Hi, the regional plant protection service is about to tender for heavy drones that spray steep vineyards and carry loads to sites without a road. We want to bid. I need you to design the propulsion unit for the end of each arm: motor, folding propeller, speed controller, tube clamp and a red navigation lamp facing outward, as one unit. Yours is the counter-clockwise one, seen from above. Plan for 1,000 a year.

Each rotor carries 18 kg of take-off mass in hover and must pull 37 kg for a few seconds. The battery has 18 cells, 66.6 V nominal, with an AS150U plug, and the motor should give 60 rpm per volt. Commands come as servo pulses or over CAN. The arm is a carbon tube, 50 mm outside, 46 mm inside and 700 mm long. All wiring has to run inside it, because branches catch on anything loose. The rotor gets a circle of 1.2 m, and everything except the propeller has to fit within 280 mm along the arm. For the van, the blades fold back along the arm by hand into a strip no wider than 180 mm, and they stay where they're put. Aim for 2.25 kg without the tube.

The drones get hosed down after spraying, so it's IPX6, from -20 to +50 C. Underneath we hang a spray nozzle of up to 300 g on two M4 screws, 46 mm apart along the arm. The service also owns rigid propellers, so the motor's top face has to take four M4 on a 31 mm circle and four M5 on a 36 mm circle. Their crews must be able to change blades in the field with hand tools, and to take a whole unit off its arm.

The designer's answer:

## What 18 and 37 kg ask of the shaft

I take a 43 inch propeller, 1,092 mm across, which leaves 54 mm of the permitted radius free. Its disc is 0.94 m². Hovering with 177 N takes 1.55 kW of ideal power. At 77% efficiency that is 2.0 kW, or 8 N m at 2,400 rpm. The 365 N peak takes 4.6 kW ideal and about 5.8 kW real, or 16.3 N m at 3,400 rpm. If the blades reach only 70%, the figures become 8.8 and 18.5 N m. The motor should therefore give 9 N m continuously and 19 N m for seconds.

The largest force is the pull of a blade: 0.18 kg × 0.21 m × (356 rad/s)² = 4.8 kN. It settles the hub.

## Choices that set the layout

| Question | Chosen | Alternative | Why it loses |
|---|---|---|---|
| Propeller | 1,092 mm | 914 mm | Ideal hover power rises from 1.55 to 1.85 kW |
| Motor | Outer rotor, gap at 55 mm radius | Inner rotor in the same 120 mm, gap near 40 mm | (40/55)² = 0.53 of the torque for the same length |
| Bell | Open, air drawn through | Sealed | Iron alone loses an estimated 50 W in hover, besides the copper |
| Blade pivot | Held at both ends | Held in one plate | 4.8 kN × 9.2 mm on a solid 10 mm pin gives 450 MPa, over twice as much as with two supports |
| Controller | On the arm, behind the bell | In the airframe | Three phase leads at 1.2 kHz would run the arm's length, instead of two battery leads |

The shaft's line meets the tube's axis, so thrust doesn't twist the clamp.

## Torque without a gearbox

The stator is 110 mm across and 20 mm high. At 9 N m the shear stress in the gap is 9 / (2π × 0.055² × 0.02) = 24 kPa, and at 19 N m it is 50 kPa. With 42 poles each magnet's flux is small, so a 2 mm steel ring and a 2.8 mm stator yoke can carry it. The price is 21 × 3,400 / 60 = 1,190 Hz in the iron, so the stack is made of 0.35 mm sheets.

The magnets sit inside the ring, and rotation presses them into it. Ribs under the cover pump air from the base's windows out through twelve vents.

Torque goes from the ring through the cover straight into the hub. The shaft carries only thrust and tilt, in two 6002 bearings. Thrust pulls the upper outer ring against a lip of the base: 365 N, against a static rating of about 2.85 kN. Tilt adds to that, and the bearings' life under both has to be worked out. A wave washer preloads the pair with 90 N.

The shaft's head ends 0.1 mm below the motor's face. Standing 2.5 mm proud, it could centre the folding hub, but every rigid propeller would need a 19 mm hole or recess. A 4 mm spigot under the hub plate does the centring instead, in the shaft's bore.

## Blades that fold and still hold 4.8 kN

Each root turns on a steel sleeve held by the hub plate below and a bridge above. The sleeve sees about 200 MPa in bending. It also sets the gap, so tightening the pivot screw can't pinch the blade.

Two disc springs press the root between acetal washers with 245 N. Friction is 245 N × 2 faces × 0.2 × 10.5 mm = 1 N m. A blade held level on its side needs 0.18 kg × 9.81 × 0.17 m = 0.3 N m, so it stays put. Posts on the plate end the travel at -90 and +100 degrees. Folded along the arm, the blades lie side by side, about 150 mm across.

Laid-up carbon blades would be stiffer, but 2,000 a year would each need their own lay-up and cure. I mould them in glass-filled nylon. The root is 13.5 mm thick and would sink or form voids in one shot. A core under 6 mm thick is moulded round the bronze bush first, and the skin goes over it while it is hot.

Beside the bush, 4.8 kN on 18 × 13.5 mm is 20 MPa on average and an estimated 64 MPa at the hole's edge. Moist PA6-GF30 bears about 100 MPa.

## Leads, heat and water at the arm's end

The mount is an extrusion with a 50.1 mm socket, slit below and closed by three M4 screws. A channel above the socket takes the wiring. The leads leave the tube's end, turn at 19 mm radius over a silicone guide, and run back into the controller's front.

The controller's body starts 3 mm behind the bell. Its MOSFETs press a thermal pad against the finned case. I estimate 75 C in hover and 128 C after 30 s at the peak on a 40 C day, and 10 degrees more at 50 C. A gasket squeezed from 1 to 0.8 mm and a split grommet close it. The phase leads enter at the split, with their lugs on. Between bell and mount about 8 mm of them would lie open to branches, so a 2 mm wall on the case's lugs surrounds them, up to 1 mm below the bell. A strap holds the rear to the tube.

The lamp's board is potted in its lens. Water in the cap drains at the bottom.

## Materials and processes at 1,000 a year

| Pieces | Material | Process | What it asks of the shape |
|---|---|---|---|
| Clamp mount | 6061-T6 | Extruded, bored, milled | One constant section |
| Stator base, rotor cover | 6061-T6 | Turned, milled | Bearing bore and motor face in one chucking |
| Hub plate, bridge, controller case and tray, foot, strap | 6061-T6 | Milled | Inside corners to suit cutters |
| Rotor ring | S235 | Turned from tube, painted | Plain ring |
| Laminations | M270-35A | Stamped, bonded | One thickness, a key in the bore |
| Shaft, pivot sleeves | 420 stainless | Turned, hardened, ground | Plain journals |
| Blades and cores | PA6-GF30 | Injection moulded in two shots | Moderate thickness in each shot |
| Friction washers | Acetal | Turned | Plain rings |
| Lamp cap, lens | PC-ABS, PC | Injection moulded | Draft along the tube |
| Grommets, lead guide | Silicone | Rubber moulded | Holes smaller than the leads |

Bearings, magnets, springs, screws, connectors, the fuse and the carbon tube are bought.

## Building it and taking it apart

1. Bond, coat and wind the stator. Fit the bearings in the base, then bond the stator on.
2. Balance the bell, lower it in and lock it with the end screw.
3. Fix the power board in the upturned case and pot it. Screw the case to the mount, then the motor.
4. Connect the phase lugs, add the logic board and close the tray.
5. Fit the lamp, slide the unit onto the tube, level it and clamp it.
6. Add strap, foot, fuse and plugs, then hub and blades.

Two M6 screws free the bridge and both blades. Blades are replaced as a balanced pair, with fresh thread locker on the screws. The 32 × 15 mm battery plug and the 24 mm thick fuse pass through the tube, so the whole unit slides off.

## Against the brief

| Target | Verdict |
|---|---|
| 18 kg hover | To be tested: needs 8 N m, rather more with longer blades; 9 N m planned |
| 37 kg peak | To be tested at 66.6 V. Missed on a nearly flat pack: 3,400 rpm needs 55 V plus at least 3 V for the winding, and 3.2 V a cell gives 57.6 V. The blades must be longer, within the 1.2 m circle, to pull 37 kg at fewer turns. That raises torque, of which only 0.5 N m is spare at 70% efficiency, so how much has to be worked out |
| 60 rpm/V | To be tested: 61.6 calculated |
| Counter-clockwise from above | Met: the leading edges face that way |
| 18 cells, AS150U plug | Plug met; 75.6 V when full, against capacitors for 100 V and MOSFETs for 120 V, with voltage spikes to be tested |
| 1.2 m circle | Met: 1,092 mm, which leaves 108 mm for longer blades |
| 280 mm along the arm | Met: 249 mm, without the leads in the tube |
| Folds within 180 mm | To be checked again: about 150 mm now, but larger eyes move the hinges apart |
| Blades stay put | Met by calculation: 1 N m against 0.3, so up to bumps of 3 g |
| 2.25 kg | Missed: about 2.8 kg estimated, with 0.17 kg of leads and 0.06 kg for the fuse, but before longer blades and larger eyes and hub. Would you accept at least 0.55 kg less payload per rotor? |
| IPX6, -20 to +50 C | To be tested, above all the open bell. At +50 C the MOSFETs reach an estimated 138 C after 30 s at the peak, against 150 C permitted, so their losses must be measured before release |
| All wiring inside | Met: tube, mount and controller enclose it, and the guard on the controller's case surrounds the phase leads between bell and mount |
| Servo pulses or CAN | To be tested: the logic board has both inputs |
| Red lamp facing outward | Direction met: the lens faces away from the drone at the arm's outer end. Red isn't shown: the lens is clear, so red LEDs must be specified |
| Tube and nozzle | Met: a 50.1 mm socket for the 50 mm tube, and two M4 threads 46 mm apart in 5 mm of aluminium for the nozzle's 3 N |
| Rigid propellers | Met: both screw patterns, on a face that nothing stands above |
| Field blade change, removal from the arm | Met with hex keys: two M6 screws for the blades, three M4 and two M3 for the unit, whose plug measures 34 mm corner to corner in a 46 mm bore |

The weak spots come from my own choices and are still open:

- **Blade eye:** glass-filled nylon leaves a static factor of about 1.6 when moist, and less when hot. It needs a fatigue and overspeed test first. Propellers are proved at twice their pull, here 128 MPa at the hole's edge, so the eye must grow wider and thicker, and the hub with it, because the posts leave no room. Their size has to be worked out for hot, moist nylon and for shots that don't sink, and adds weight.
- **Open bell:** spray blows through the motor, which has only varnish, the bearings' own seals and a drip lip under the cover against it. If water gets past them or rust forms in a trial with hose and spray liquid, the air inlet needs a baffle and the bearings need outer seals.
- **Protection:** with only the airframe's battery protection, a short in the arm could start a fire. The positive lead therefore has an 80 A fuse for 125 V DC, 20 mm behind the battery plug. Hover takes 37 A. The peak's 120 A is 1.5 times the fuse's rating, and whether it outlasts repeated peaks at +50 C is to be tested.

The model that follows has neither the larger eyes and hub nor the longer blades yet. Its release waits for both, for the tests named above and for your answer on the weight.

design.py (build123d, millimetres) builds the pieces and their assembly, and ends with product, the parts list, where each made piece names the folder of its shop programs. Its other words: bodies: what moves as one, the first standing still; joins: how the copies of a body hold; joints: a tree, each at 0 in the pose drawn; holds_by: the pair that keeps a setting, or hand, or load; flexible: thin and springy; stops: copies that meet at the end of a range; cables: drawn only; order: each copy with the way it comes from, and how far; show: about six seconds of the product at work; stands: false if it is held, hung or bolted down; mounted: what a wall, door or bench holds; part_of: the larger machine; yearly: how many are made in a year; spec: the ratings, loads, sizes and flows of such a product; drives: what moves each axis; tools: tool points with their payload. Part 1 of 2:

FILE: design.py
"""Propulsion unit of a heavy multirotor: 60 KV outrunner, folding propeller, controller, tube clamp and lamp.

Heights are counted from the arm tube's axis and lengths from the motor shaft. The tube runs toward +y.
"""
import math

from build123d import *


# ---- Arm tube and clamp mount
axis_height = 41
tube_d, tube_wall = 50, 2
tube_length = 700
tube_end = -36
socket_d = 50.1  # socket for a 50 mm arm tube
raw_bore_d = 48.2  # as extruded; what is left of it stops the tube
mount_half, shoulder_z = 28, 17.5
deck_half, deck_z, deck_chamfer = 19, 43, 3
mount_front, mount_rear = -55, 63
skirt_y, skirt_lean, overhang_z, skirt_corner = 45, 10, 23, 6.5
rib_half, rear_rib_y = 26.5, 43
channel_half, channel_top, channel_floor_r, channel_corner = 15, 38.5, 27.5, 2  # cable channel
chamber_half, chamber_high, chamber_top, chamber_corner = 24.2, 16, 34, 3  # where the leads turn
lead_notch_w, lead_notch_y = 26, 40
lug_pocket_half, lug_pocket_y, lug_pocket_z, lug_pocket_corner, lug_pocket_mouth = 21, 44.5, 31, 3.2, 2.5  # takes the controller's lugs
turn_r, turn_y = 19, -29  # the leads' turn from the tube into the channel
guide_long, guide_half, guide_apron_r, guide_squeeze = 8, 14.5, 21, 0.2
lug_half, lug_bottom, lug_front, slit = 10, -36, -32, 2
pinch_z, pinch_ys = -30.5, (-24.5, 4, 32.5)
window_w, window_top, window_floor = 13.5, 22, 15.5
rivet_d, rivet_ys = 3, (-7.5, 7.5)
motor_screw_xy, motor_seat_z, motor_seat_d = 21, 24.5, 9  # four M5 on a 42 square
spigot_d, spigot_high, drain_d = 35, 2, 24
cap_screw_y = -46.5
foot_w, foot_l, foot_t, foot_corner = 33, 60, 5, 4
foot_notch_y, foot_notch_w, foot_notch_deep = 15, 6, 3.5
foot_screws, foot_counterbore = [(-5.5, y) for y in (-18, -10, 10, 18)], 3.2  # all in one jaw, so that the slit can close
nozzle_y = 23  # two M4 for a spray nozzle
strap_y, strap_w, strap_wall = 163, 12, 2.5
strap_screw_x, strap_half, strap_boss_z, strap_corner = 29.5, 34, 13, 4
strap_draw = 1  # stays open on any tube from 49.2 up, so that the screws (0.3 N m) always squeeze it

# ---- Stator: 110 x 20, 36 slots
slots, stator_d, stator_bore = 36, 110, 82
sheet_t, sheets, stack_z = 0.35, 57, 58
stack_high = sheet_t * sheets
yoke_r, tooth_w, shoe_r, slot_mouth = 43.8, 4.2, 53.8, 2.2  # 1.35 T in the teeth without current
key_r, key_high = 2, 1
bond = 0.03  # glue line
coat_t, coat_to = 0.2, 54.6  # epoxy on slots and end faces; the pole faces and the seat are masked
coil_from, coil_to, coil_rows, coil_thin, coil_thick = 44.1, 53.4, 7, 1.45, 2.2
link_r, link_z, link_d = 47.3, 53.2, 3.4  # the bundle of wires from coil to coil
column_d, column_top, column_lip_d = 38, 82.5, 28
seat_inner_r, ledge_d, ledge_t = 39, 86, 3
spoke_d, spoke_top, spoke_w, fin_w, foot_boss_d, base_corner = 72, 66, 4, 2, 10, 4.2
bearing_bore, bearing_d, bearing_w = 15, 32, 9  # 6002-2RS, C3 clearance
bearing_seat_d = bearing_d + 0.02  # H7: the outer rings slide in, and retaining compound locks them under the wave washer's preload
lower_bearing_z, upper_bearing_z = 46, 72
spacer_long = upper_bearing_z - lower_bearing_z - bearing_w
clip_groove_d, clip_groove_w, clip_t = 33.7, 1.3, 1.2  # DIN 472, 32
wave_d, wave_bore, wave_t, wave_high, waves = 31.5, 26.5, 0.5, 1.5, 3  # 2.4 high when free, 90 N as fitted
outer_spacer_d, outer_spacer_bore, outer_spacer_long = bearing_d - 0.15, 29, spacer_long - 0.2  # short, so that the lower ring is free to take the preload
collar_bore, collar_z, collar_t = 19.1, 2, 1.5  # centres the inner spacer for the shaft

# ---- Bell
bell_d, ring_bore, ring_z, ring_high = 120, 116, 53.5, 29
ring_top = ring_z + ring_high
poles, air_gap, magnet_w, magnet_z, magnet_high = 42, 0.5, 7, 57, 22
magnet_r = stator_d / 2 + air_gap
rim_d, rim_bore = 119.4, 111.4
cover_top, cover_rim_top, cover_flat_r, cover_ceiling = 96, 95.4, 40, 94
cover_hub_r, cover_hub_z, lip_bore, lip_z = 22, 83.5, 40, 80
rib_z, rib_t, rib_corner = 84, 1.6, 3.2  # fan ribs
comb_high, comb_gap = 2, 7.1  # teeth that space the magnets
vents, vent_w, vent_h, vent_z, vent_floor, vent_first = 12, 27, 9, 89.2, 53.5, 13
end_ring_d, end_ring_t, end_ring_chamfer = 119, 3, 1
trim_z, trim_w, trim_deep, trim_arc = -2, 3, 1, 20  # groove in the end ring for balancing putty
hub_pcd, spare_pcd = 31, 36  # propeller face: 4 x M4 on PCD 31 and 4 x M5 on PCD 36
shaft_neck_d, shaft_head_d, shaft_head_z, shaft_top = 16, 19, 94, 95.9  # ends below the propeller face, so that rigid propellers lie flat
shaft_end, shaft_bore, shaft_bore_deep, end_thread = 46.4, 9, 25.4, 12
washer_d, washer_t = 20, 3.5

# ---- Folding hub
hinge_x, root_r = 40, 16
plate_z, plate_top, hub_spigot = 99.5, 105, 4  # the spigot centres the hub in the shaft's bore
hub_screw_xy = hub_pcd / 2 * math.cos(math.radians(45))
hub_seat_z, hub_seat_d = 103, 8
post_top, post_x, post_y, post_scallop = 115, (8, 22.8), (4.5, 13), 4.6
lag_stop = (24.1, 8)  # the posts behind the blades end in a face that lies flat on the trailing land
lead_stop = 15.7  # from the hinge to the face that meets the leading edge
friction_d, friction_t, fold_play = 30, 1, 0.3  # the play under the lower washer leaves the root room to swell
# Two disc springs in series, 1.15 high when free and 0.7 as fitted, clamp washers and root against the bridge with 245 N:
# 1 N m of friction, which 0.3 of wear lowers by a tenth
disc_d, disc_bore, disc_t, disc_high, disc_press = 20, 10.2, 0.5, 0.7, 0.1  # DIN 2093 C 20
recess_d, recess_deep = disc_d + 0.5, 2 * disc_high - fold_play
root_z, root_t = plate_top + fold_play + friction_t, 13.5
bridge_z = root_z + root_t + friction_t
bridge_top, bridge_w, bridge_under, flange_top = 127, 17, 122, 123.5
arm_w, bridge_spoke_w, bridge_spoke_root, bridge_corner = 14, 4.5, 4.2, 4.2
bridge_pockets, bridge_pocket_w, bridge_pocket_deep = ((-15, -7.5), (7.5, 13.5)), 9, 4
sleeve_d, sleeve_head_d, sleeve_head_t, sleeve_flats, sleeve_socket = 10, 15, 2, 13, 3.5
pivot_bore, bush_d = 10.2, 14  # the washers' bore, and the bush that is moulded into the root
head_flutes, flute_r = 12, 0.6
fold_range = (-90, 100)  # from post to post

# ---- Blade: span from the hinge, leading edge y and z, trailing edge y and z, thickness, camber, trailing land
prop_d = 1092  # 43 inch
blade_long = prop_d / 2 - hinge_x
blade_rows = [
    (2, 14.5, 7, -14, 7, 10, 0, 7),
    (15, 15.5, 8, -17, 6, 10.5, 0, 6.5),
    (30, 17, 9.5, -22.5, 4, 10.5, 0.3, 5),
    (50, 19.5, 12, -30, 0, 10.5, 0.8, 3),
    (70, 22, 14, -38, -4.5, 9.5, 1.8, 2),
    (92, 24.5, 15.5, -44.5, -7.5, 8.5, 2.3, 1.2),
    (120, 24.5, 15.5, -43.5, -6, 8, 2.2, 1),
    (160, 23.5, 15.5, -41.5, -4, 7.4, 2, 1),
    (240, 21.5, 15, -37.5, -0.5, 6.5, 1.9, 1),
    (320, 18.5, 13.8, -32.5, 1.3, 5.5, 1.7, 0.8),
    (400, 15, 12.5, -27.5, 3.8, 4.5, 1.4, 0.8),
    (460, 12, 11.3, -22, 6, 3.5, 1.1, 0.8),
    (490, 8, 10.2, -17.5, 7, 2.6, 0.7, 0.8),
    (blade_long, 1, 9, -13.5, 7.5, 1.8, 0.3, 0.8),
]
# The solid root, level by level: height, inset from the eye's radius, length of the nose that runs out into the blade
root_rows = [(0, 0.9, 30), (0.7, 0.15, 35), (3.5, 0.1, 52), (7, 0, 54), (10.5, 0.1, 47), (12.8, 0.15, 39), (root_t, 0.9, 37)]
gate_flat = 0.4  # on the inboard rim, where the gate is cut off
# The thick inner half is moulded in two shots of the same nylon, which fuse, so that it is solid without sinks or voids
core_t, eye_t, core_inset, core_nose, core_from = 5.5, 5.9, 3.5, 30, 0.1
core_rows = [(0.85, core_t), (0.85, core_t), (0.82, core_t), (0.76, core_t), (0.7, 4.8), (0.62, 4), (0.58, 3.5), (0.55, 3), (0.5, 2.2)]  # for each of the blade's first rows: share of the chord at which it ends, thickness
pip_rows, pip_inboard, pip_d, pip_tip, pip_play = (5, 7, 8), 4, 4, 0.8, 0.4  # points that keep the first shot off the second mould's walls

# ---- Controller: its sizes count from the middle of its front face, on the gasket
esc_z, esc_w, esc_l, esc_wall, esc_corner = 38, 48, 115, 3, 4
case_top, fin_top, fin_t, fin_pitch, fins_across, fin_round = 15.5, 25.5, 1.3, 5.3, 9, 4
fin_rows, outer_fin_end = [(8, 16), (20, 58), (62, 70), (74, 82), (86, 94), (98, 110.5)], 106
platform_y, platform_chamfer, ledge_chamfer, ledge_run_out = (25, 54), 1.5, 0.7, 1
front_fin_root = 21.5  # the front fins stand on the roof of the capacitors' hollow
label_w, label_l, label_corner, label_t = 38, 25, 5, 0.2
case_lug_l, case_lug_corner, case_lug_root, lug_screw_ys, lug_screw_z = 18, 3.5, 2.1, (-13.5, -5.5), -1  # screwed from the mount's sides
case_lug_z, case_lug_top = lug_pocket_z - esc_z, deck_z - esc_z
case_lug_half = lug_pocket_half - 0.05  # the lugs slide into their pocket, and the screws draw them to its walls
guard_half, guard_l, guard_wall, guard_top, guard_play = 17.2, 21.5, 2, 11.5, 0.3  # round the phase leads, from the lugs to 1 mm below the bell
corner_screw_x, corner_screw_ys, corner_boss = 20, (4, 111), 7.2
gasket_t, gasket_gap, tray_rim = 1, 0.8, 0.8  # the case seats on the tray's rim, with the gasket squeezed 20%
tray_bottom, tray_floor = -12, -10
ear_top, ear_root, ear_counterbore, ear_blend = -4.5, (13, 7), 3, 2
saddle_w = 20
strap_top = esc_z + tray_bottom - strap_draw
grommet_w, grommet_bottom, grommet_flange, grommet_lip, grommet_squeeze, lead_grip = 26, -9.3, 1.5, 1, 0.25, 0.9  # its holes are 0.9 of their leads
board_t, board_w, board_corner, board_hole_d = 1.6, 40, 2, 2.7
power_z, power_y = 5.4, (7.7, 107.2)
power_top = power_z + board_t
logic_y, board_gap = (51, power_y[1]), 11
logic_z = power_z - board_gap - board_t
boss_clearance = 0.8  # from the case's bosses to any copper
board_screw_x, board_screw_ys, board_boss_w, cavity_corner = 16.5, (55, 104), 6.5, 2.2
standoff_flats, standoff_stud, standoff_thread = 4.5, 6, 6
bridge_xs, fet_offset, fet_first, fet_pitch, fet_size = (-13, 0, 13), 1.3, 63.4, 8.5, (8, 8, 0.85)  # Dual Cool 88, with bare metal on top
fet_ys = [fet_first + k * fet_pitch for k in range(4)]  # two high, two low
pad_t, pad_gap, pedestal_y = 1, 0.7, (59.8, 92.3)
pedestal_z, ceiling_z = power_top + fet_size[2] + pad_gap, 12.5
cap_d, cap_high, cap_pitch, cap_first, cap_room = 10, 12.5, 10.6, 15, 0.6  # bulk capacitors
cap_places = [(i * cap_pitch, cap_first + j * cap_pitch) for j in range(4) for i in (-1, 0, 1)]
hollow_top, hollow_corner = 20, 4.2
potting_z = power_z + board_t / 2  # the level to which the upturned case is filled, through the gaps at the board's ends
header_y, header_pins, header_pitch, header_body, header_pin = 104, 8, 2.54, 2.5, (0.64, 0.64, 6)
supply_pad_x, supply_pad_y, supply_pad, supply_hole_d = 16.3, cap_first + 2.5 * cap_pitch, (5.6, 10), 3.3  # the lead lies on the land, and its end goes through the hole
ceramic_xs, ceramic_y, ceramic_size = (-9.6, -3.2, 3.2, 9.6), 55.5, (2.8, 4.2, 2.1)
shunt_offset, shunt_y, shunt_size = -2.2, 95.3, (7.2, 3.4, 1.3)
terminal_y, terminal_d, terminal_high = 76.5, 9, 5.5
ring_lug_d, ring_lug_t, barrel_d, barrel_y, lug_splay = 8, 1, 5.4, (6, 13), 15
signal_socket_x, lamp_socket_x, socket_y = -5, 6, 55
plug_w, plug_h, plug_l, plug_contact_x = 32, 15, 35, 9  # AS150U
fuse_d, fuse_l, fuse_lead = 24, 85, 20  # over its sleeve, and the lead from plug to fuse
supply_d, phase_d, signal_d, lamp_lead_d = 5.2, 4.5, 3.5, 1.3
phase_dip_z = -0.5  # under the capacitors' pins
low_row_z, high_row_z, supply_x, signal_x, lamp_xs, phase_x = -5.2, 1.2, 8.9, -2.7, (1.4, 4.1), 5.7

# ---- Lamp: corners of the cap's three faceted bodies as half width, depth from the mount, height
cap_facets = [
    [(28, 0, 17.5), (28, 0, -10.5), (16, 0, -33), (26.5, 6, 15.5), (26.5, 6, -10.3), (15.5, 6, -32.5), (18, 9.5, 15.5), (18, 9.5, -10), (14, 9.5, -29)],
    [(18.5, 0, 39.5), (22.5, 0, 34), (28, 0, 17.5), (19, 0, 1), (17.5, 8, 38.5), (21, 10, 34.5), (19.5, 11, 34), (27, 9, 18), (18, 11, 2.5)],
    [(17, 8, 38.5), (19, 11, 34), (19, 11, 5), (19.1, 7, 5), (19.1, 7, 34), (14, 16, 26.5), (14, 16, 0), (16.5, 13.5, -1), (12, 16, -23), (13.5, 11.5, -27.5), (14, 7, -28)],
]
cap_rooms = [
    [(25.8, 0, 17), (25.8, 0, -9.8), (14.7, 0, -30.8), (24.6, 4.6, 15), (24.6, 4.6, -9.6), (14.4, 4.6, -30.4), (17, 7.3, 15), (17, 7.3, -9.3), (13, 7.3, -27.5)],
    [(17.3, 0, 37.3), (20.5, 0, 33), (25.8, 0, 17), (17.5, 0, 2.5), (16.4, 6.8, 36.4), (18.8, 8.2, 33.3), (24.7, 7, 17.8), (16.5, 8.8, 4)],
    [(17.2, 0, 33), (17.2, 0, 4), (12.2, 0, -26.5), (16.8, 9.8, 32), (16.8, 9.8, 5), (12.6, 14, 25.5), (12.6, 14, 0), (11.5, 14, -22), (11.8, 10, -26)],
]
cap_deep, cap_wall = 16, 2
pane_w, pane_h, pane_corner, pane_recess = 20, 41, 2, 1
tab_x, tab_t, tab_h, tab_long = chamber_half - 0.15, 4, 10, 14
lens_w, lens_h, lens_t = 22.4, 43.4, 1.4
lens_rise, lens_pill = 0.8, (12, 24)
lamp_board_w, lamp_board_h, lamp_board_deep = 18, 38, 6.5
lamp_screw_z, lamp_boss_d, led_pitch = 15.5, 4.8, 7
lamp_resistor_at, lamp_part_size = (5.2, 3), (3, 4.6, 1)
cup_wall, cup_deep, cup_fill = 1.6, 10.2, 9.8  # the lens is a cup in which the board is potted
sealed_x, sealed_z, sealed_size, sealed_offset, sealed_plug = 4, -9.5, (8.1, 7, 17), 1.35, 5  # JST JWPF

TAP_DRILL = {2.5: 2.05, 3: 2.5, 4: 3.3, 5: 4.2, 6: 5}
PITCH = {2.5: 0.45, 3: 0.5, 4: 0.7, 5: 0.8, 6: 1}
CLEAR = {2.5: 2.9, 3: 3.4, 4: 4.5, 5: 5.5, 6: 6.6}
UP = (Align.CENTER, Align.CENTER, Align.MIN)
DOWN = (Align.CENTER, Align.CENTER, Align.MAX)
SIDES = (-1, 1)


def level(z):
    return Plane.XY.offset(z)


def across(y):
    """The plane square to the tube at y, with x and z as its axes; it looks toward the lamp."""
    return Plane.XZ.offset(-y)


def beside(x):
    return Plane.YZ.offset(x)


def mirrored(half):
    return half + [(-x, z) for x, z in reversed(half)]


def square(x, y):
    return [(i * x, j * y) for i in SIDES for j in SIDES]


def half_section(points):
    """The outline (radius, height) of a turned piece."""
    return Plane.XZ * Face(Wire.make_polygon(points))


def corners(sketch, inside=None):
    """The sharp corners of a sketch: all, or only its inside (True) or outside (False) ones."""
    found = []
    for face in sketch.faces():
        for v in face.vertices():
            p = Vector(v)
            ways = [e.tangent_at(0) if (e @ 0 - p).length < 1e-4 else -e.tangent_at(1) for e in face.edges() if min((e @ 0 - p).length, (e @ 1 - p).length) < 1e-4]
            if len(ways) == 2 and ways[0].dot(ways[1]) > -0.995:
                if inside is None or inside != face.is_inside(p + (ways[0] + ways[1]).normalized() * 0.02):
                    found.append(v)
    return found


def drafted(plane, width, high, corner, long, draft=1):
    """A rounded block that narrows along the plane's normal."""
    less = 2 * long * math.tan(math.radians(draft))
    ends = []
    for z, d in ((0, 0), (long, less)):
        with BuildSketch(plane.offset(z)) as end:
            RectangleRounded(width - d, high - d, corner - d / 2)
        ends.append(end.sketch.wire())
    return Solid.make_loft(ends, ruled=True)


def drilled_deep(size, thread):
    return thread + 2 * PITCH[size]


def tapped_hole(size, thread):
    """A blind tapped hole from the origin toward -z: the thread, its run-out and the drill's point."""
    r, deep = TAP_DRILL[size] / 2, drilled_deep(size, thread)
    points = [(0, 0), (size / 2, 0), (size / 2, -thread), (r, -thread), (r, -deep), (0, -deep - r * math.tan(math.radians(20)))]
    return Solid.revolve(half_section(points), 360, Axis.Z)


# ---------------------------------------------------------------- Clamp mount, foot and strap
slope_angle = math.degrees(math.atan2(mount_half - deck_half, deck_z - shoulder_z))
rib_root_z = shoulder_z + (mount_half - rib_half) / math.tan(math.radians(slope_angle))
ear_r = rib_half - motor_screw_xy
plain_slopes = [(mount_front, -motor_screw_xy - ear_r), (-motor_screw_xy + ear_r, motor_screw_xy - ear_r), (motor_screw_xy + ear_r, rear_rib_y)]
foot_thread = 7.2


def channel_section():
    with BuildSketch() as channel:
        with Locations((0, channel_top)):
            Rectangle(2 * channel_half, channel_top - shoulder_z, align=(Align.CENTER, Align.MAX))
        Circle(channel_floor_r, mode=Mode.SUBTRACT)
        fillet(channel.vertices(), channel_corner)
    return channel.sketch


def mount_section():
    """The extrusion: tube bore, cable channel, screw ribs and the clamp's lug."""
    with BuildSketch() as section:
        Circle(mount_half)
        Polygon(*mirrored([(mount_half, 0), (mount_half, shoulder_z), (rib_half, rib_root_z), (rib_half, deck_z)]), align=None)
        Rectangle(2 * lug_half, -lug_bottom, align=(Align.CENTER, Align.MAX))
        Circle(raw_bore_d / 2, mode=Mode.SUBTRACT)
        add(channel_section(), mode=Mode.SUBTRACT)
    return section.sketch


def make_mount():
    lean = math.tan(math.radians(skirt_lean))
    with BuildPart() as mount:
        extrude(across(mount_rear) * mount_section(), mount_rear - mount_front)
        # The ribs stay only as ears for the motor and as a seat for the controller
        for start, end in plain_slopes:
            with BuildSketch(across(end)):
                for s in SIDES:
                    Polygon(*[(s * deck_half, deck_z), (s * rib_half, rib_root_z), (s * rib_half, deck_z)][::s], align=None)
            extrude(amount=end - start, mode=Mode.SUBTRACT)
        # Tube socket
        with BuildSketch(across(mount_rear)):
            Circle(socket_d / 2)
        extrude(amount=mount_rear - tube_end, mode=Mode.SUBTRACT)
        # Leaning skirt, shortened lug, chamfered brow
        with BuildSketch(Plane.YZ) as skirt:
            low = lug_bottom - 1
            Polygon((skirt_y + lean * low, low), (mount_rear + 5, low), (mount_rear + 5, overhang_z), (skirt_y + lean * overhang_z, overhang_z), align=None)
            fillet(skirt.vertices().sort_by(Axis.Y)[2:].sort_by(Axis.X)[0], skirt_corner)
            Polygon((mount_front, deck_z - deck_chamfer), (mount_front + deck_chamfer, deck_z), (mount_front, deck_z), align=None)
            with Locations((lug_front, -mount_half)):
                Rectangle(30, 10, align=(Align.MAX, Align.MAX))
        extrude(amount=mount_half + 1, both=True, mode=Mode.SUBTRACT)
        # Chamber in which the leads turn from the tube into the channel
        with BuildSketch(across(tube_end)):
            RectangleRounded(2 * chamber_half, chamber_high, chamber_corner)
            with Locations((0, chamber_top / 2)):
                RectangleRounded(2 * channel_half, chamber_top, chamber_corner)
        extrude(amount=tube_end - mount_front, mode=Mode.SUBTRACT)
        # Side windows, which let the clamp flex and the motor screws in
        for s in SIDES:
            with BuildSketch(beside(s * window_floor)):
                with Locations([(j * motor_screw_xy, window_top - 40) for j in SIDES]):
                    SlotOverall(80, window_w, rotation=90)
            extrude(amount=s * mount_half, mode=Mode.SUBTRACT)
        with Locations([(x, y, motor_seat_z) for x, y in square(motor_screw_xy, motor_screw_xy)]):
            Cylinder(motor_seat_d / 2, 10, align=DOWN, mode=Mode.SUBTRACT)
            Cylinder(CLEAR[5] / 2, deck_z, align=UP, mode=Mode.SUBTRACT)
        # Motor face, notch for the phase leads, pocket and screws for the controller's lugs
        with Locations((0, 0, deck_z)):
            Cylinder(spigot_d / 2, spigot_high + 0.3, align=DOWN, mode=Mode.SUBTRACT)
            Cylinder(drain_d / 2, deck_z - chamber_top, align=DOWN, mode=Mode.SUBTRACT)
        with BuildSketch(level(chamber_top)):
            with Locations((0, lead_notch_y + 20)):
                RectangleRounded(lead_notch_w, 40, 6.5)
        extrude(amount=deck_z, mode=Mode.SUBTRACT)
        with BuildSketch(level(lug_pocket_z)) as pocket:
            with Locations((0, lug_pocket_y + 10)):
                RectangleRounded(2 * lug_pocket_half, 20, lug_pocket_corner)
            with Locations((0, mount_rear - 5)):
                Rectangle(2 * lug_pocket_half, 10)
            with Locations((0, mount_rear + 5)):
                Rectangle(2 * mount_half, 10)
            fillet(corners(pocket.sketch_local, inside=True), lug_pocket_mouth)
        extrude(amount=deck_z, mode=Mode.SUBTRACT)
        with Locations([beside(0) * Pos(mount_rear + y, esc_z + lug_screw_z) for y in lug_screw_ys]):
            Cylinder(CLEAR[4] / 2, 2 * mount_half, mode=Mode.SUBTRACT)
        # Slit, pinch screws, rivet holes, cap screws, foot screws
        with Locations((0, 0, -tube_d / 2 + 5)):
            Box(slit, 2 * mount_rear, 20, align=DOWN, mode=Mode.SUBTRACT)
        with Locations([beside(0) * Pos(y, pinch_z) for y in pinch_ys]):
            Cylinder(CLEAR[4] / 2, lug_half, align=UP, mode=Mode.SUBTRACT)
            Cylinder(4 / 2, lug_half, align=DOWN, mode=Mode.SUBTRACT)
        with BuildSketch(Plane.YZ):
            with Locations([(y, 0) for y in rivet_ys]):
                Circle(rivet_d / 2)
            with Locations((cap_screw_y, 0)):
                Circle(CLEAR[3] / 2)
        extrude(amount=mount_half + 1, both=True, mode=Mode.SUBTRACT)
        with Locations([Location((x, y, lug_bottom), (180, 0, 0)) for x, y in foot_screws]):
            add(tapped_hole(3, foot_thread), mode=Mode.SUBTRACT)
    return mount.part


def make_foot():
    with BuildPart() as foot:
        with BuildSketch():
            RectangleRounded(foot_w, foot_l, foot_corner)
            with Locations(square(foot_w / 2 - foot_notch_deep + 5, foot_notch_y)):
                RectangleRounded(10, foot_notch_w, 2.2, mode=Mode.SUBTRACT)
            with Locations([(0, s * nozzle_y) for s in SIDES]):
                Circle(4 / 2, mode=Mode.SUBTRACT)
        extrude(amount=foot_t)
        with Locations(foot_screws):
            Cylinder(CLEAR[3] / 2, foot_t, align=UP, mode=Mode.SUBTRACT)
            Cylinder(6 / 2, foot_counterbore, align=UP, mode=Mode.SUBTRACT)
    return foot.part


strap_thread = 8


def strap_section():
    outer = socket_d / 2 + strap_wall
    with BuildSketch() as section:
        Circle(outer)
        Polygon(*mirrored([(outer, 0), (outer, strap_boss_z - 6), (strap_half, strap_boss_z), (strap_half, strap_top)]), align=None)
        Circle(socket_d / 2, mode=Mode.SUBTRACT)
        Rectangle(socket_d, tube_d, align=(Align.CENTER, Align.MIN), mode=Mode.SUBTRACT)
    return section.sketch


def make_strap():
    with BuildPart() as strap:
        extrude(across(strap_w / 2) * strap_section(), strap_w)
        with BuildSketch():
            RectangleRounded(2 * strap_half, strap_w, strap_corner)
            Rectangle(socket_d + 2 * strap_wall + 2, strap_w)
        extrude(amount=tube_d, both=True, mode=Mode.INTERSECT)
        with Locations([(s * strap_screw_x, 0, strap_top) for s in SIDES]):
            add(tapped_hole(3, strap_thread), mode=Mode.SUBTRACT)
    return strap.part


def make_tube():
    with BuildPart() as tube:
        with BuildSketch():
            Circle(tube_d / 2)
            Circle(tube_d / 2 - tube_wall, mode=Mode.SUBTRACT)
        extrude(amount=tube_length)
        chamfer(tube.edges().group_by(Axis.Z)[0].sort_by(SortBy.RADIUS)[-1], 0.8)
    return tube.part


# ---------------------------------------------------------------- Stator
def lamination_outline():
    with BuildSketch() as sheet:
        Circle(stator_d / 2)
        Circle(shoe_r, mode=Mode.SUBTRACT)
        with PolarLocations(stator_d / 2, slots, start_angle=180 / slots):
            Rectangle(6, slot_mouth, mode=Mode.SUBTRACT)
        Circle(yoke_r)
        with PolarLocations(yoke_r - 1, slots):
            Rectangle(shoe_r - yoke_r + 1.2, tooth_w, align=(Align.MIN, Align.CENTER))
        Circle(stator_bore / 2 + bond, mode=Mode.SUBTRACT)
        with Locations((stator_bore / 2 - key_high + key_r, 0)):
            Circle(key_r - 0.1)
    return sheet.sketch


def make_lamination():
    with BuildPart() as lamination:
        extrude(lamination_outline(), sheet_t)
    return lamination.part


def make_stator_coat():
    """Slot insulation: epoxy powder melted onto the bonded stack before it is wound."""
    with BuildPart() as coat:
        with BuildSketch(level(-coat_t)):
            Circle(coat_to)
            Circle(shoe_r - coat_t, mode=Mode.SUBTRACT)
            with PolarLocations(stator_d / 2, slots, start_angle=180 / slots):
                Rectangle(6, slot_mouth - 2 * coat_t, mode=Mode.SUBTRACT)
            Circle(yoke_r + coat_t)
            with PolarLocations(yoke_r - 1, slots):
                Rectangle(shoe_r - yoke_r + 1.2, tooth_w + 2 * coat_t, align=(Align.MIN, Align.CENTER))
            Circle(ledge_d / 2 + coat_t, mode=Mode.SUBTRACT)
        extrude(amount=stack_high + 2 * coat_t)
        extrude(lamination_outline(), stack_high, mode=Mode.SUBTRACT)
    return coat.part


def tooth_coil():
    """20 turns of 0.8 mm wire round one tooth, which points along +x."""
    step, inner = (coil_to - coil_from) / coil_rows, tooth_w / 2 + coat_t + bond
    crest = [inner + coil_thin + (coil_thick - coil_thin) * k / (coil_rows - 1) for k in range(coil_rows)]
    ends = [(coil_from + k * step, crest[max(k - 1, 0)] - 0.4) for k in range(coil_rows + 1)]
    with BuildPart() as coil:
        with BuildSketch(level(-stack_high / 2)) as turns:
            with BuildLine():
                for k in range(coil_rows):
                    ThreePointArc(ends[k], (coil_from + (k + 0.5) * step, crest[k]), ends[k + 1])
                Polyline(ends[-1], (coil_to, inner), (coil_from, inner), ends[0])
            make_face()
        side = turns.sketch.face()
        extrude(side, stack_high, dir=(0, 0, 1))
        revolve(side, Axis((0, 0, -stack_high / 2), (-1, 0, 0)), 180)
        add(coil.part.rotate(Axis.X, 180))
    return coil.part


def make_winding():
    """Three phases in star, each of six parallel pairs of coils, linked under the stack: 61.6 rpm/V."""
    coil = tooth_coil()
    with BuildPart() as winding:
        with Locations((0, 0, link_z)):
            Torus(link_r, link_d / 2, rotation=(0, 0, 180 / slots))
        with Locations((0, 0, stack_z + stack_high / 2)), PolarLocations(0, slots):
            add(coil)
    return winding.part


base_thread = 13
clip_z = lower_bearing_z - wave_high - clip_t
base_outside = [(spigot_d / 2 - 0.52, deck_z - spigot_high), (spigot_d / 2 - 0.02, deck_z - spigot_high + 0.5), (spigot_d / 2 - 0.02, deck_z), (spoke_d / 2, deck_z),
                (spoke_d / 2, stack_z - ledge_t), (ledge_d / 2, stack_z - ledge_t), (ledge_d / 2, stack_z), (stator_bore / 2, stack_z),
                (stator_bore / 2, stack_z + stack_high), (stator_bore / 2 - 0.5, stack_z + stack_high + 0.5), (column_d / 2, stack_z + stack_high + 0.5),
                (column_d / 2, column_top - 0.5), (column_d / 2 - 0.5, column_top)]
base_inside = [(bearing_seat_d / 2 + 0.4, deck_z - spigot_high), (bearing_seat_d / 2, deck_z - spigot_high + 0.4), (bearing_seat_d / 2, upper_bearing_z + bearing_w),
               (column_lip_d / 2, upper_bearing_z + bearing_w), (column_lip_d / 2, column_top)]


def make_stator_base():
    with BuildPart() as base:
        revolve(half_section(base_outside + base_inside[::-1]), Axis.Z)
        with Locations((0, 0, clip_z)):
            Cylinder(clip_groove_d / 2, clip_groove_w, align=UP, mode=Mode.SUBTRACT)
        with BuildSketch(level(spoke_top)):
            Circle(seat_inner_r)
            Circle(column_d / 2, mode=Mode.SUBTRACT)
        extrude(amount=column_top - spoke_top, mode=Mode.SUBTRACT)
        # Air windows between four spokes with the feet and four cooling fins
        with BuildSketch(level(deck_z)) as windows:
            Circle(seat_inner_r)
            Circle(column_d / 2, mode=Mode.SUBTRACT)
            for turn in (0, 90):
                Rectangle(stator_bore, fin_w, rotation=turn, mode=Mode.SUBTRACT)
                Rectangle(stator_bore, spoke_w, rotation=turn + 45, mode=Mode.SUBTRACT)
            with Locations(square(motor_screw_xy, motor_screw_xy)):
                Circle(foot_boss_d / 2, mode=Mode.SUBTRACT)
            with PolarLocations(motor_screw_xy * math.sqrt(2), 4, start_angle=45):
                Rectangle(12, foot_boss_d, align=(Align.MIN, Align.CENTER), mode=Mode.SUBTRACT)
            fillet(corners(windows.sketch_local), base_corner)
        extrude(amount=spoke_top - deck_z, mode=Mode.SUBTRACT)
        # Keyway for the laminations
        with Locations((stator_bore / 2 - key_high + key_r, 0, stack_z)):
            Cylinder(key_r, stack_high + 1, align=UP, mode=Mode.SUBTRACT)
        with Locations([Location((x, y, deck_z), (180, 0, 0)) for x, y in square(motor_screw_xy, motor_screw_xy)]):
            add(tapped_hole(5, base_thread), mode=Mode.SUBTRACT)
    return base.part


def bush(outside, bore, long):
    with BuildPart() as part:
        Cylinder(outside / 2, long, align=UP)
        Cylinder(bore / 2, long, align=UP, mode=Mode.SUBTRACT)
    return part.part


inner_spacer_size = (18.5, bearing_bore + 0.1, spacer_long)
outer_spacer_inside = [(outer_spacer_bore / 2, 0), (outer_spacer_bore / 2, collar_z), (collar_bore / 2, collar_z), (collar_bore / 2, collar_z + collar_t),
                       (outer_spacer_bore / 2, collar_z + collar_t), (outer_spacer_bore / 2, outer_spacer_long)]
shim_size = (washer_d, bearing_bore + 0.1, cover_hub_z - upper_bearing_z - bearing_w)
end_washer_size = (washer_d, CLEAR[6], washer_t)


def make_inner_spacer():
    return bush(*inner_spacer_size)


def make_outer_spacer():
    with BuildPart() as spacer:
        revolve(half_section([(outer_spacer_d / 2, outer_spacer_long), (outer_spacer_d / 2, 0), *outer_spacer_inside]), Axis.Z)
    return spacer.part


def make_wave_washer():
    turns = [k * math.pi / 18 for k in range(36)]
    rise = lambda a: (wave_high - wave_t) * (1 + math.cos(waves * a)) / 2
    rims = [Edge.make_spline([(d / 2 * math.cos(a), d / 2 * math.sin(a), rise(a)) for a in turns], periodic=True) for d in (wave_bore, wave_d)]
    with BuildPart() as washer:
        add(Solid.extrude(Face.make_surface_from_curves(*rims), (0, 0, wave_t)))
    return washer.part


def make_shim():
    return bush(*shim_size)


def make_end_washer():
    return bush(*end_washer_size)


def make_bearing_inner():
    return bush(20.4, bearing_bore, bearing_w)


def make_bearing_outer():
    with BuildPart() as ring:
        revolve(half_section([(10.25, 0.3), (13.3, 0.3), (13.3, 0), (bearing_d / 2, 0), (bearing_d / 2, bearing_w), (13.3, bearing_w), (13.3, bearing_w - 0.3), (10.25, bearing_w - 0.3)]), Axis.Z)
    return ring.part


def make_circlip():
    with BuildPart() as clip:
        with BuildSketch():
            Circle(clip_groove_d / 2)
            with Locations((0.5, 0)):
                Circle(14.2, mode=Mode.SUBTRACT)
            with Locations([(13.4, s * 6.5) for s in SIDES]):
                Circle(1.9)
                Circle(1, mode=Mode.SUBTRACT)
            with Locations((14, 0)):
                Rectangle(8, 9.4, mode=Mode.SUBTRACT)
        extrude(amount=clip_t)
    return clip.part


# ---------------------------------------------------------------- Bell
magnet_top = magnet_z + magnet_high
comb_z = magnet_top - comb_high
hub_thread = 8.5
cover_outside = [(ring_bore / 2 - 0.4, comb_z), (ring_bore / 2 - bond, comb_z + 0.4), (ring_bore / 2 - bond, ring_top), (rim_d / 2, ring_top),
                 (rim_d / 2, cover_rim_top - 0.4), (rim_d / 2 - 0.4, cover_rim_top), (cover_flat_r, cover_top)]
cover_inside = [(rim_bore / 2, comb_z), (rim_bore / 2, lip_z), (lip_bore / 2, lip_z), (lip_bore / 2, cover_hub_z), (shaft_neck_d / 2, cover_hub_z), (shaft_neck_d / 2, shaft_head_z - 0.4),
                (shaft_neck_d / 2 + 0.4, shaft_head_z), (shaft_head_d / 2 + 0.1, shaft_head_z), (shaft_head_d / 2 + 0.1, cover_top)]
vent_angles = [vent_first + k * 360 / vents for k in range(vents)]


def make_rotor_cover():
    with BuildPart() as cover:
        revolve(half_section(cover_outside + cover_inside[::-1]), Axis.Z)
        # Room for the coils round the drip lip, and the pockets between the fan ribs
        with BuildSketch(level(lip_z)):
            Circle(rim_bore / 2)
            Circle(cover_hub_r, mode=Mode.SUBTRACT)
        extrude(amount=rib_z - lip_z, mode=Mode.SUBTRACT)
        with BuildSketch(level(rib_z)) as pockets:
            Circle(rim_bore / 2)
            Circle(cover_hub_r, mode=Mode.SUBTRACT)
            with PolarLocations(rim_bore / 4, vents, start_angle=vent_first + 180 / vents):
                Rectangle(rim_bore / 2 + 2, rib_t, mode=Mode.SUBTRACT)
            fillet(pockets.vertices(), rib_corner)
        extrude(amount=cover_ceiling - rib_z, mode=Mode.SUBTRACT)
        with BuildSketch(*[Plane(Rot(0, 0, a) * beside(vent_floor).location) for a in vent_angles]):
            with Locations((0, vent_z)):
                SlotOverall(vent_w, vent_h)
        extrude(amount=10, mode=Mode.SUBTRACT)
        # Comb that spaces the magnets
        with BuildSketch(level(comb_z)):
            with PolarLocations(magnet_r + 1, poles):
                Rectangle(6, comb_gap)
        extrude(amount=comb_high, mode=Mode.SUBTRACT)
        with Locations((0, 0, cover_top)):
            with PolarLocations(hub_pcd / 2, 4, start_angle=45):
                add(tapped_hole(4, hub_thread), mode=Mode.SUBTRACT)
            with PolarLocations(spare_pcd / 2, 4):
                add(tapped_hole(5, hub_thread), mode=Mode.SUBTRACT)
    return cover.part


ring_outside = [(bell_d / 2 - 0.3, 0), (bell_d / 2, 0.3), (bell_d / 2, ring_high - 0.3), (bell_d / 2 - 0.3, ring_high)]
ring_inside = [(ring_bore / 2 + 0.3, 0), (ring_bore / 2, 0.3), (ring_bore / 2, ring_high - 0.3), (ring_bore / 2 + 0.3, ring_high)]


def make_rotor_ring():
    with BuildPart() as ring:
        revolve(half_section(ring_outside + ring_inside[::-1]), Axis.Z)
    return ring.part


end_ring_top = magnet_z - ring_z
end_ring_outside = [(end_ring_d / 2 - end_ring_chamfer, -end_ring_t), (end_ring_d / 2, -end_ring_t + end_ring_chamfer), (end_ring_d / 2, 0), (ring_bore / 2 - bond, 0),
                    (ring_bore / 2 - bond, end_ring_top - 0.4), (ring_bore / 2 - 0.4, end_ring_top)]


def make_end_ring():
    with BuildPart() as ring:
        revolve(half_section(end_ring_outside + [(rim_bore / 2, end_ring_top), (rim_bore / 2, -end_ring_t)]), Axis.Z)
        with Locations((0, 0, trim_z)):
            Cylinder(rim_bore / 2 + trim_deep, trim_w, align=UP, mode=Mode.SUBTRACT)
    return ring.part


def make_putty():
    """Its place and length are found on the balancing machine."""
    inner, outer = rim_bore / 2, rim_bore / 2 + trim_deep
    with BuildPart() as putty:
        revolve(half_section([(inner, 0), (outer, 0), (outer, trim_w), (inner, trim_w)]), Axis.Z, trim_arc)
    return putty.part


def make_magnet():
    with BuildPart() as magnet:
        with BuildSketch():
            Circle(ring_bore / 2 - bond)
            Circle(magnet_r, mode=Mode.SUBTRACT)
            Rectangle(bell_d, magnet_w, align=(Align.MIN, Align.CENTER), mode=Mode.INTERSECT)
        extrude(amount=magnet_high)
    return magnet.part


journal_r, neck_r = (bearing_bore + 0.006) / 2, (shaft_neck_d + 0.04) / 2
neck_z = cover_hub_z + 0.5
shaft_outside = [(journal_r - 0.5, shaft_end), (journal_r, shaft_end + 1), (journal_r, neck_z), (neck_r, neck_z + 1), (neck_r, shaft_head_z),
                 (shaft_head_d / 2 - 0.02, shaft_head_z), (shaft_head_d / 2 - 0.02, shaft_top - 0.5), (shaft_head_d / 2 - 0.52, shaft_top)]


def make_shaft():
    with BuildPart() as shaft:
        bore_end = shaft_top - shaft_bore_deep
        bore = [(shaft_bore / 2, shaft_top), (shaft_bore / 2, bore_end), (0, bore_end - shaft_bore / 2 * math.tan(math.radians(20)))]
        revolve(half_section([(0, shaft_end)] + shaft_outside + bore), Axis.Z)
        with Locations(Location((0, 0, shaft_end), (180, 0, 0))):
            add(tapped_hole(6, end_thread), mode=Mode.SUBTRACT)
    return shaft.part


# ---------------------------------------------------------------- Propeller
hinges = [(s * hinge_x, 0) for s in SIDES]
hub_screws = square(hub_screw_xy, hub_screw_xy)


def make_hub_plate():
    with BuildPart() as plate:
        with BuildSketch(level(plate_z)):
            SlotCenterToCenter(2 * hinge_x, 2 * root_r)
        extrude(amount=plate_top - plate_z)
        # Pad that stands on the bell
        with BuildSketch(level(cover_top)):
            RectangleRounded(2 * root_r - 2, 2 * root_r, 4)
        extrude(amount=plate_z - cover_top)
        # Posts that end the folding travel
        with BuildSketch(level(plate_top)):
            with Locations(square(sum(post_x) / 2, sum(post_y) / 2)):
                RectangleRounded(post_x[1] - post_x[0], post_y[1] - post_y[0], 1)
            with PolarLocations(0, 2):
                Polygon((post_x[1] - 1, -post_y[1]), (post_x[1], -post_y[1]), (lag_stop[0], -lag_stop[1]), (post_x[1], -post_y[0]), (post_x[1] - 1, -post_y[0]), align=None)
            with PolarLocations(hinge_x, 2):
                Rectangle(2 * root_r, 2 * lead_stop, rotation=fold_range[1], align=(Align.MIN, Align.CENTER), mode=Mode.SUBTRACT)
            with Locations(hub_screws):
                Circle(post_scallop, mode=Mode.SUBTRACT)
        extrude(amount=post_top - plate_top)
        with Locations([(x, y, hub_seat_z) for x, y in hub_screws]):
            Cylinder(hub_seat_d / 2, post_top, align=UP, mode=Mode.SUBTRACT)
            Cylinder(CLEAR[4] / 2, post_top, align=DOWN, mode=Mode.SUBTRACT)
        with Locations((0, 0, cover_top)):
            Cylinder(shaft_bore / 2 - 0.02, hub_spigot, align=DOWN)
            with Locations(hinges):
                Cylinder(sleeve_d / 2, post_top, align=UP, mode=Mode.SUBTRACT)
        # Recesses for the disc springs
        with Locations([(x, y, plate_top) for x, y in hinges]):
            Cylinder(recess_d / 2, recess_deep, align=DOWN, mode=Mode.SUBTRACT)
        chamfer(plate.edges().group_by(Axis.Z)[0], 0.4)  # the spigot's tip
    return plate.part


def make_bridge():
    with BuildPart() as bridge:
        with BuildSketch(level(bridge_z)):
            with Locations(hinges):
                Circle(root_r)
        extrude(amount=flange_top - bridge_z)
        with BuildSketch(level(bridge_under)) as outline:
            Rectangle(2 * hinge_x, bridge_w)
            with Locations(hinges):
                Circle(root_r)
            fillet(corners(outline.sketch_local, inside=True), bridge_corner)
        extrude(amount=flange_top - bridge_under)
        # Bar, bosses and the ribs of both ends
        with BuildSketch(level(flange_top)) as ribs:
            with Locations(hinges):
                Rectangle(2 * root_r + 2, arm_w)
                Rectangle(bridge_spoke_w, 2 * root_r + 2)
            Rectangle(2 * hinge_x, bridge_w)
            fillet(corners(ribs.sketch_local, inside=True), bridge_spoke_root)
            add(outline.sketch_local, mode=Mode.INTERSECT)
        extrude(amount=bridge_top - flange_top)
        with BuildSketch(level(bridge_top)):
            for start, end in bridge_pockets:
                with Locations([(s * (hinge_x + (start + end) / 2), 0) for s in SIDES]):
                    RectangleRounded(end - start, bridge_pocket_w, 1.6)
        extrude(amount=-bridge_pocket_deep, mode=Mode.SUBTRACT)
        with Locations([(x, y, bridge_z) for x, y in hinges]):
            Cylinder(CLEAR[6] / 2, bridge_top, align=UP, mode=Mode.SUBTRACT)
            Cylinder(sleeve_d / 2, sleeve_socket, align=UP, mode=Mode.SUBTRACT)
    return bridge.part


sleeve_long, sleeve_thread = bridge_z + sleeve_socket - plate_z, 11
sleeve_seat = plate_top - plate_z - recess_deep + 0.2
sleeve_outside = [(sleeve_head_d / 2, -sleeve_head_t), (sleeve_head_d / 2, 0), (sleeve_d / 2 + 0.015, 0), (sleeve_d / 2 + 0.015, sleeve_seat - 0.4), (sleeve_d / 2 - 0.025, sleeve_seat),
                  (sleeve_d / 2 - 0.025, sleeve_long - 0.4), (sleeve_d / 2 - 0.425, sleeve_long)]


def make_pivot_sleeve():
    with BuildPart() as sleeve:
        revolve(half_section([(0, -sleeve_head_t)] + sleeve_outside + [(0, sleeve_long)]), Axis.Z)
        Box(sleeve_flats, sleeve_head_d + 1, 3 * sleeve_long, mode=Mode.INTERSECT)
        with Locations((0, 0, sleeve_long)):
            add(tapped_hole(6, sleeve_thread), mode=Mode.SUBTRACT)
    return sleeve.part


friction_size = (friction_d, pivot_bore, friction_t)


def make_friction_washer():
    return bush(*friction_size)


def make_disc_spring():
    """Stands on its outer rim."""
    cone = disc_high + disc_press - disc_t
    with BuildPart() as spring:
        revolve(half_section([(disc_d / 2, 0), (disc_d / 2, disc_t), (disc_bore / 2, cone + disc_t), (disc_bore / 2, cone)]), Axis.Z)
    return spring.part


bush_size = (bush_d, sleeve_d, root_t)


def make_blade_bush():
    return bush(*bush_size)


def blade_stations():
    """The rows at close steps, on curves that never overshoot them."""
    rates = [[(v - u) / (b[0] - a[0]) for u, v in zip(a, b)] for a, b in zip(blade_rows, blade_rows[1:])]
    slopes = [rates[0], *([2 * p * q / (p + q) if p * q > 0 else 0 for p, q in zip(a, b)] for a, b in zip(rates, rates[1:])), rates[-1]]
    stations = []
    for k, (a, b) in enumerate(zip(blade_rows, blade_rows[1:])):
        span = b[0] - a[0]
        count = max(round(span / 16), 1)
        for t in (i / count for i in range(count)):
            stations.append([(1 + 2 * t) * (1 - t) ** 2 * u + t * (1 - t) ** 2 * span * p + t * t * (3 - 2 * t) * v + t * t * (t - 1) * span * q for u, v, p, q in zip(a, b, slopes[k], slopes[k + 1])])
    return stations + [blade_rows[-1]]


def airfoil(x, nose_y, nose_z, tail_y, tail_z, thick, camber, land):
    """One curve from the trailing edge round the nose and back, closed by the rounded trailing land."""
    points = []
    for w in (k / 7 for k in range(-7, 8)):
        u = w * w
        half = w * ((thick - land / 2) * (1 - u) * (1.6 - 1.05 * u) + land / 2)
        points.append((x, nose_y + (tail_y - nose_y) * u, nose_z + (tail_z - nose_z) * u + 4 * camber * u * (1 - u) + half))
    skin = Edge.make_spline(points, parameters=list(range(len(points))))
    return Wire([skin, Edge.make_spline([points[-1], (x, tail_y - land / 12, tail_z), points[0]], parameters=[0, 1, 2])])


def root_outline(z, inset, nose):
    with BuildSketch(level(z)) as outline:
        with BuildLine():
            CenterArc((0, 0), root_r - inset, 90, 180)
            EllipticalCenterArc((0, 0), nose, root_r - inset, -90, arc_size=180)
        make_face()
    return outline.sketch.face()


def whole_blade():
    """Both shots together."""
    with BuildPart() as blade:
        loft([root_outline(*row) for row in root_rows], ruled=True)
        add(Solid.make_loft([airfoil(*row) for row in blade_stations()]))
        Cylinder(bush_d / 2, root_t, align=UP, mode=Mode.SUBTRACT)
        with Locations((gate_flat - root_r, 0)):
            Box(root_r, root_r, root_t, align=(Align.MAX, Align.CENTER, Align.MIN), mode=Mode.SUBTRACT)
    return blade.part


def on_mean_line(row, u):
    x, nose_y, nose_z, tail_y, tail_z, thick, camber, land = row
    return nose_y + (tail_y - nose_y) * u, nose_z + (tail_z - nose_z) * u + 4 * camber * u * (1 - u)


core_z = blade_rows[0][2]
core_stations = [(row[0], *on_mean_line(row, core_from), *on_mean_line(row, end), thick, row[6] * (end - core_from) ** 2, thick / 2) for row, (end, thick) in zip(blade_rows, core_rows)]


def make_blade_core():
    with BuildPart() as core:
        loft([root_outline(core_z + k * eye_t / 2, core_inset + abs(k) / 10, core_nose - abs(k)) for k in (-1, 0, 1)], ruled=True)
        add(Solid.make_loft([airfoil(*row) for row in core_stations], ruled=True))
        for row in (blade_rows[k] for k in pip_rows):
            with Locations([Location((row[0] - pip_inboard, *on_mean_line(row, 0.25)), (turn, 0, 0)) for turn in (0, 180)]):
                Cone(pip_d / 2, pip_tip / 2, row[5] / 2 - pip_play, align=UP)
        Cylinder(bush_d / 2, root_t, align=UP, mode=Mode.SUBTRACT)
        with Locations((gate_flat + core_inset - root_r, 0)):
            Box(root_r, root_r, root_t, align=(Align.MAX, Align.CENTER, Align.MIN), mode=Mode.SUBTRACT)
    return core.part


def make_blade():
    with BuildPart() as blade:
        add(whole_blade())
        add(make_blade_core(), mode=Mode.SUBTRACT)
    return blade.part


# ---------------------------------------------------------------- Controller
corner_screws = [(s * corner_screw_x, y) for s in SIDES for y in corner_screw_ys]
board_screws = [(s * board_screw_x, y) for s in SIDES for y in board_screw_ys]
ear_y = strap_y - mount_rear
board_thread, tray_thread, gasket_hole_d = 5.2, 6, CLEAR[2.5]
fin_gap, fin_field = fin_pitch - fin_t, (fins_across - 1) * fin_pitch + fin_t
fin_gap_xs = [(k + 1 - fins_across / 2) * fin_pitch for k in range(fins_across - 1)]


def esc_outline():
    with BuildSketch() as outline:
        Rectangle(esc_w, esc_l, align=(Align.CENTER, Align.MIN))
        fillet(outline.vertices().group_by(Axis.Y)[-1], esc_corner)
    return outline.sketch


def gasket_seat(inset):
    with BuildSketch() as seat:
        with Locations((0, esc_l / 2)):
            RectangleRounded(esc_w - 2 * inset, esc_l - 2 * inset, esc_corner - inset)
    return seat.sketch


def esc_room(bosses=()):
    """The room inside the walls, less the corners that the screws take and any bosses for the board."""
    with BuildSketch() as room:
        with Locations((0, esc_l / 2)):
            Rectangle(esc_w - 2 * esc_wall, esc_l - 2 * esc_wall)
            with Locations(square(esc_w / 2, esc_l / 2)):
                RectangleRounded(2 * corner_boss, 2 * corner_boss, 1.5, mode=Mode.SUBTRACT)
        for x, y in bosses:
            to_end = 10 if y == board_screw_ys[-1] else 0
            with Locations((x + math.copysign(5, x), y + to_end / 2)):
                RectangleRounded(10 + board_boss_w, board_boss_w + abs(to_end), board_boss_w / 2 - 0.1, mode=Mode.SUBTRACT)
        fillet(corners(room.sketch_local, inside=False), cavity_corner)
    return room.sketch

def esc_hollow():
    """All the room inside the case: round the board, between its bosses, over the capacitors, less the pedestal on the MOSFETs."""
    (x0, y0), (x1, y1), reach = cap_places[0], cap_places[-1], cap_d + 2 * cap_room
    with BuildPart() as hollow:
        extrude(esc_room(), power_top)
        extrude(esc_room(board_screws), pedestal_z)
        with BuildSketch(level(pedestal_z)):
            wide, narrow = esc_w - 2 * esc_wall - 1, 2 * board_screw_x - board_boss_w - 1
            for width, start, end in ((wide, corner_boss, board_screw_ys[0] - board_boss_w / 2), (narrow, 2 * esc_wall, pedestal_y[0]),
                                      (wide, pedestal_y[1], board_screw_ys[1] - board_boss_w / 2), (narrow, pedestal_y[1], esc_l - 2 * esc_wall)):
                with Locations((0, (start + end) / 2)):
                    RectangleRounded(width, end - start, hollow_corner)
        extrude(amount=ceiling_z - pedestal_z)
        with BuildSketch():
            with Locations((0, (y0 + y1) / 2)):
                RectangleRounded(x1 - x0 + reach, y1 - y0 + reach, hollow_corner)
        extrude(amount=hollow_top)
    return hollow.part


def make_case():
    with BuildPart() as case:
        extrude(esc_outline(), case_top)
        chamfer(case.edges().group_by(Axis.Z)[-1].filter_by_position(Axis.Y, 1, esc_l), ledge_chamfer)
        with Locations((0, sum(platform_y) / 2, case_top)):
            Box(esc_w, platform_y[1] - platform_y[0] + 2 * ledge_run_out, ledge_chamfer, align=DOWN)
        # Pin fins, rounded at the rear, and the platform over the capacitors
        with BuildSketch(level(case_top)) as fins:
            for start, end in fin_rows:
                with Locations((0, (start + end) / 2)):
                    Rectangle(fin_field, end - start)
            with Locations((0, sum(platform_y) / 2)):
                Rectangle(esc_w + 1, platform_y[1] - platform_y[0])
            fillet(corners(fins.sketch_local, inside=True), fin_gap / 2)
            add(esc_outline(), mode=Mode.INTERSECT)
            with Locations([(x, y) for x in fin_gap_xs for y in (platform_y[0] - esc_l / 2, platform_y[1] + esc_l / 2)]):
                SlotOverall(esc_l, fin_gap, rotation=90, mode=Mode.SUBTRACT)
            with Locations([(s * (fin_field - fin_t) / 2, outer_fin_end) for s in SIDES]):
                Rectangle(fin_pitch, 10, align=(Align.CENTER, Align.MIN), mode=Mode.SUBTRACT)
        extrude(amount=fin_top - case_top)
        fillet(case.edges().filter_by(Axis.X).group_by(Axis.Z)[-1].filter_by_position(Axis.Y, outer_fin_end, esc_l), fin_round)
        with Locations((0, fin_rows[0][0], case_top)):
            Box(fin_field, platform_y[0] - fin_rows[0][0], front_fin_root - case_top, align=(Align.CENTER, Align.MIN, Align.MIN))
        with BuildSketch(across(esc_l)):
            with Locations([(s * esc_w / 2, fin_top) for s in SIDES]):
                RegularPolygon(platform_chamfer, 4)
        extrude(amount=esc_l, mode=Mode.SUBTRACT)
        # Lugs that reach into the mount on both sides of the grommet
        with BuildSketch(level(case_lug_z)) as lugs:
            Rectangle(2 * case_lug_half, case_lug_l, align=(Align.CENTER, Align.MAX))
            fillet(lugs.vertices().group_by(Axis.Y)[0], case_lug_corner)
            Rectangle(esc_w, esc_wall, align=(Align.CENTER, Align.MIN))
            fillet(corners(lugs.sketch_local, inside=True), case_lug_root)
            Rectangle(grommet_w, 2 * case_lug_l, mode=Mode.SUBTRACT)
        extrude(amount=case_lug_top - case_lug_z)
        # Guard on the lugs, round the phase leads; its front stays clear of the mount's deck
        with BuildSketch(level(case_lug_top)) as guard:
            Rectangle(2 * guard_half, guard_l, align=(Align.CENTER, Align.MAX))
            fillet(guard.vertices().group_by(Axis.Y)[0], case_lug_corner)
            Rectangle(esc_w, esc_wall, align=(Align.CENTER, Align.MIN))
            fillet(corners(guard.sketch_local, inside=True), case_lug_root)
            with Locations((0, (guard_wall - guard_l) / 2)):
                RectangleRounded(2 * (guard_half - guard_wall), guard_l - guard_wall, case_lug_root, mode=Mode.SUBTRACT)
        extrude(amount=guard_top - case_lug_top)
        with Locations((0, -case_lug_l, case_lug_top)):
            Box(2 * guard_half, guard_l, guard_play, align=(Align.CENTER, Align.MAX, Align.MIN), mode=Mode.SUBTRACT)
        Box(esc_w, esc_l, -case_lug_z, align=(Align.CENTER, Align.MIN, Align.MAX), mode=Mode.SUBTRACT)
        with Locations([beside(0) * Pos(y, lug_screw_z) for y in lug_screw_ys]):
            Cylinder(4 / 2, esc_w, mode=Mode.SUBTRACT)
        # Inside, and the notch for the grommet
        add(esc_hollow(), mode=Mode.SUBTRACT)
        Box(grommet_w, 2 * esc_wall + 2, case_lug_top, align=UP, mode=Mode.SUBTRACT)
        with Locations(corner_screws):
            Cylinder(CLEAR[2.5] / 2, case_top, align=UP, mode=Mode.SUBTRACT)
        with Locations([Location((x, y, power_top), (180, 0, 0)) for x, y in board_screws]):
            add(tapped_hole(2.5, board_thread), mode=Mode.SUBTRACT)
    return case.part


saddle_z = math.sqrt((socket_d / 2) ** 2 - (saddle_w / 2) ** 2) - esc_z


def make_tray():
    with BuildPart() as tray:
        extrude(level(tray_bottom) * esc_outline(), -tray_bottom)
        extrude(gasket_seat(tray_rim), -gasket_gap, mode=Mode.SUBTRACT)
        # Ears for the strap
        with BuildSketch(level(tray_bottom)) as ears:
            with Locations((0, ear_y)):
                Polygon(*mirrored([(esc_w / 2, -ear_root[0]), (strap_half, -strap_w / 2 + 1), (strap_half, strap_w / 2 - 1), (esc_w / 2, ear_root[1])]), align=None)
            fillet([v for v in ears.vertices() if abs(v.X) > esc_w / 2 + 1], strap_corner)
            add(esc_outline())
            fillet(corners(ears.sketch_local, inside=True), strap_corner + 0.2)
        extrude(amount=ear_top - tray_bottom)
        with BuildSketch(across(esc_l), mode=Mode.PRIVATE) as blends:
            for s in SIDES:
                with Locations((s * (esc_w + ear_blend) / 2, ear_top + ear_blend / 2)):
                    Rectangle(ear_blend, ear_blend)
                with Locations((s * (esc_w / 2 + ear_blend), ear_top + ear_blend)):
                    Circle(ear_blend, mode=Mode.SUBTRACT)
        add(extrude(blends.sketch, esc_l, mode=Mode.PRIVATE) & extrude(ears.sketch, -tray_bottom, mode=Mode.PRIVATE))
        # Saddle on the tube
        with Locations((0, ear_y, tray_bottom)):
            Box(saddle_w, strap_w, tray_bottom - saddle_z, align=DOWN)
        with Locations(across(ear_y) * Pos(0, -esc_z)):
            Cylinder(tube_d / 2, 2 * strap_w, mode=Mode.SUBTRACT)
        extrude(level(tray_floor) * esc_room(), -tray_floor, mode=Mode.SUBTRACT)
        with Locations((0, 0, grommet_bottom)):
            Box(grommet_w, 2 * esc_wall + 2, -grommet_bottom, align=UP, mode=Mode.SUBTRACT)
        with Locations([(s * strap_screw_x, ear_y, ear_top) for s in SIDES]):
            CounterBoreHole(CLEAR[3] / 2, 6 / 2, ear_counterbore, ear_top - tray_bottom)
        with Locations([(x, y, -gasket_gap) for x, y in corner_screws]):
            add(tapped_hole(2.5, tray_thread), mode=Mode.SUBTRACT)
    return tray.part


def gasket_outline():
    with BuildSketch() as outline:
        add(gasket_seat(tray_rim + 0.2))
        add(esc_room(), mode=Mode.SUBTRACT)
        Rectangle(grommet_w, 2 * esc_wall + 2, mode=Mode.SUBTRACT)
        with Locations(corner_screws):
            Circle(gasket_hole_d / 2, mode=Mode.SUBTRACT)
    return outline.sketch


def make_gasket():
    with BuildPart() as gasket:
        extrude(gasket_outline(), gasket_t)
    return gasket.part


low_holes = [(s * supply_x, low_row_z, supply_d) for s in SIDES] + [(signal_x, low_row_z, signal_d)] + [(x, low_row_z, lamp_lead_d) for x in lamp_xs]
phase_holes = [(k * phase_x, high_row_z, phase_d) for k in (-1, 0, 1)]


def grommet_half(wall_z, holes):
    """From the row of the phase leads, where the grommet is split so that they go in with their lugs on, to the wall at wall_z."""
    high, from_split = abs(wall_z - high_row_z), (Align.CENTER, Align.MIN, Align.MIN if wall_z > high_row_z else Align.MAX)
    with BuildPart() as grommet:
        with Locations((0, 0, high_row_z)):
            Box(grommet_w + 2 * grommet_squeeze, esc_wall, high + grommet_squeeze, align=from_split)
        with Locations((0, esc_wall, high_row_z)):
            Box(grommet_w + 2 * grommet_flange, grommet_flange, high + 0.5, align=from_split)
        with Locations((0, -grommet_lip, high_row_z)):
            Box(grommet_w, grommet_lip, high + grommet_lip, align=from_split)
        for x, z, d in holes:
            with Locations(across(0) * Pos(x, z)):
                Cylinder(round(lead_grip * d, 1) / 2, 20, mode=Mode.SUBTRACT)
    return grommet.part


def make_grommet():
    return grommet_half(grommet_bottom, low_holes + phase_holes)


def make_upper_grommet():
    return grommet_half(case_lug_top, phase_holes)
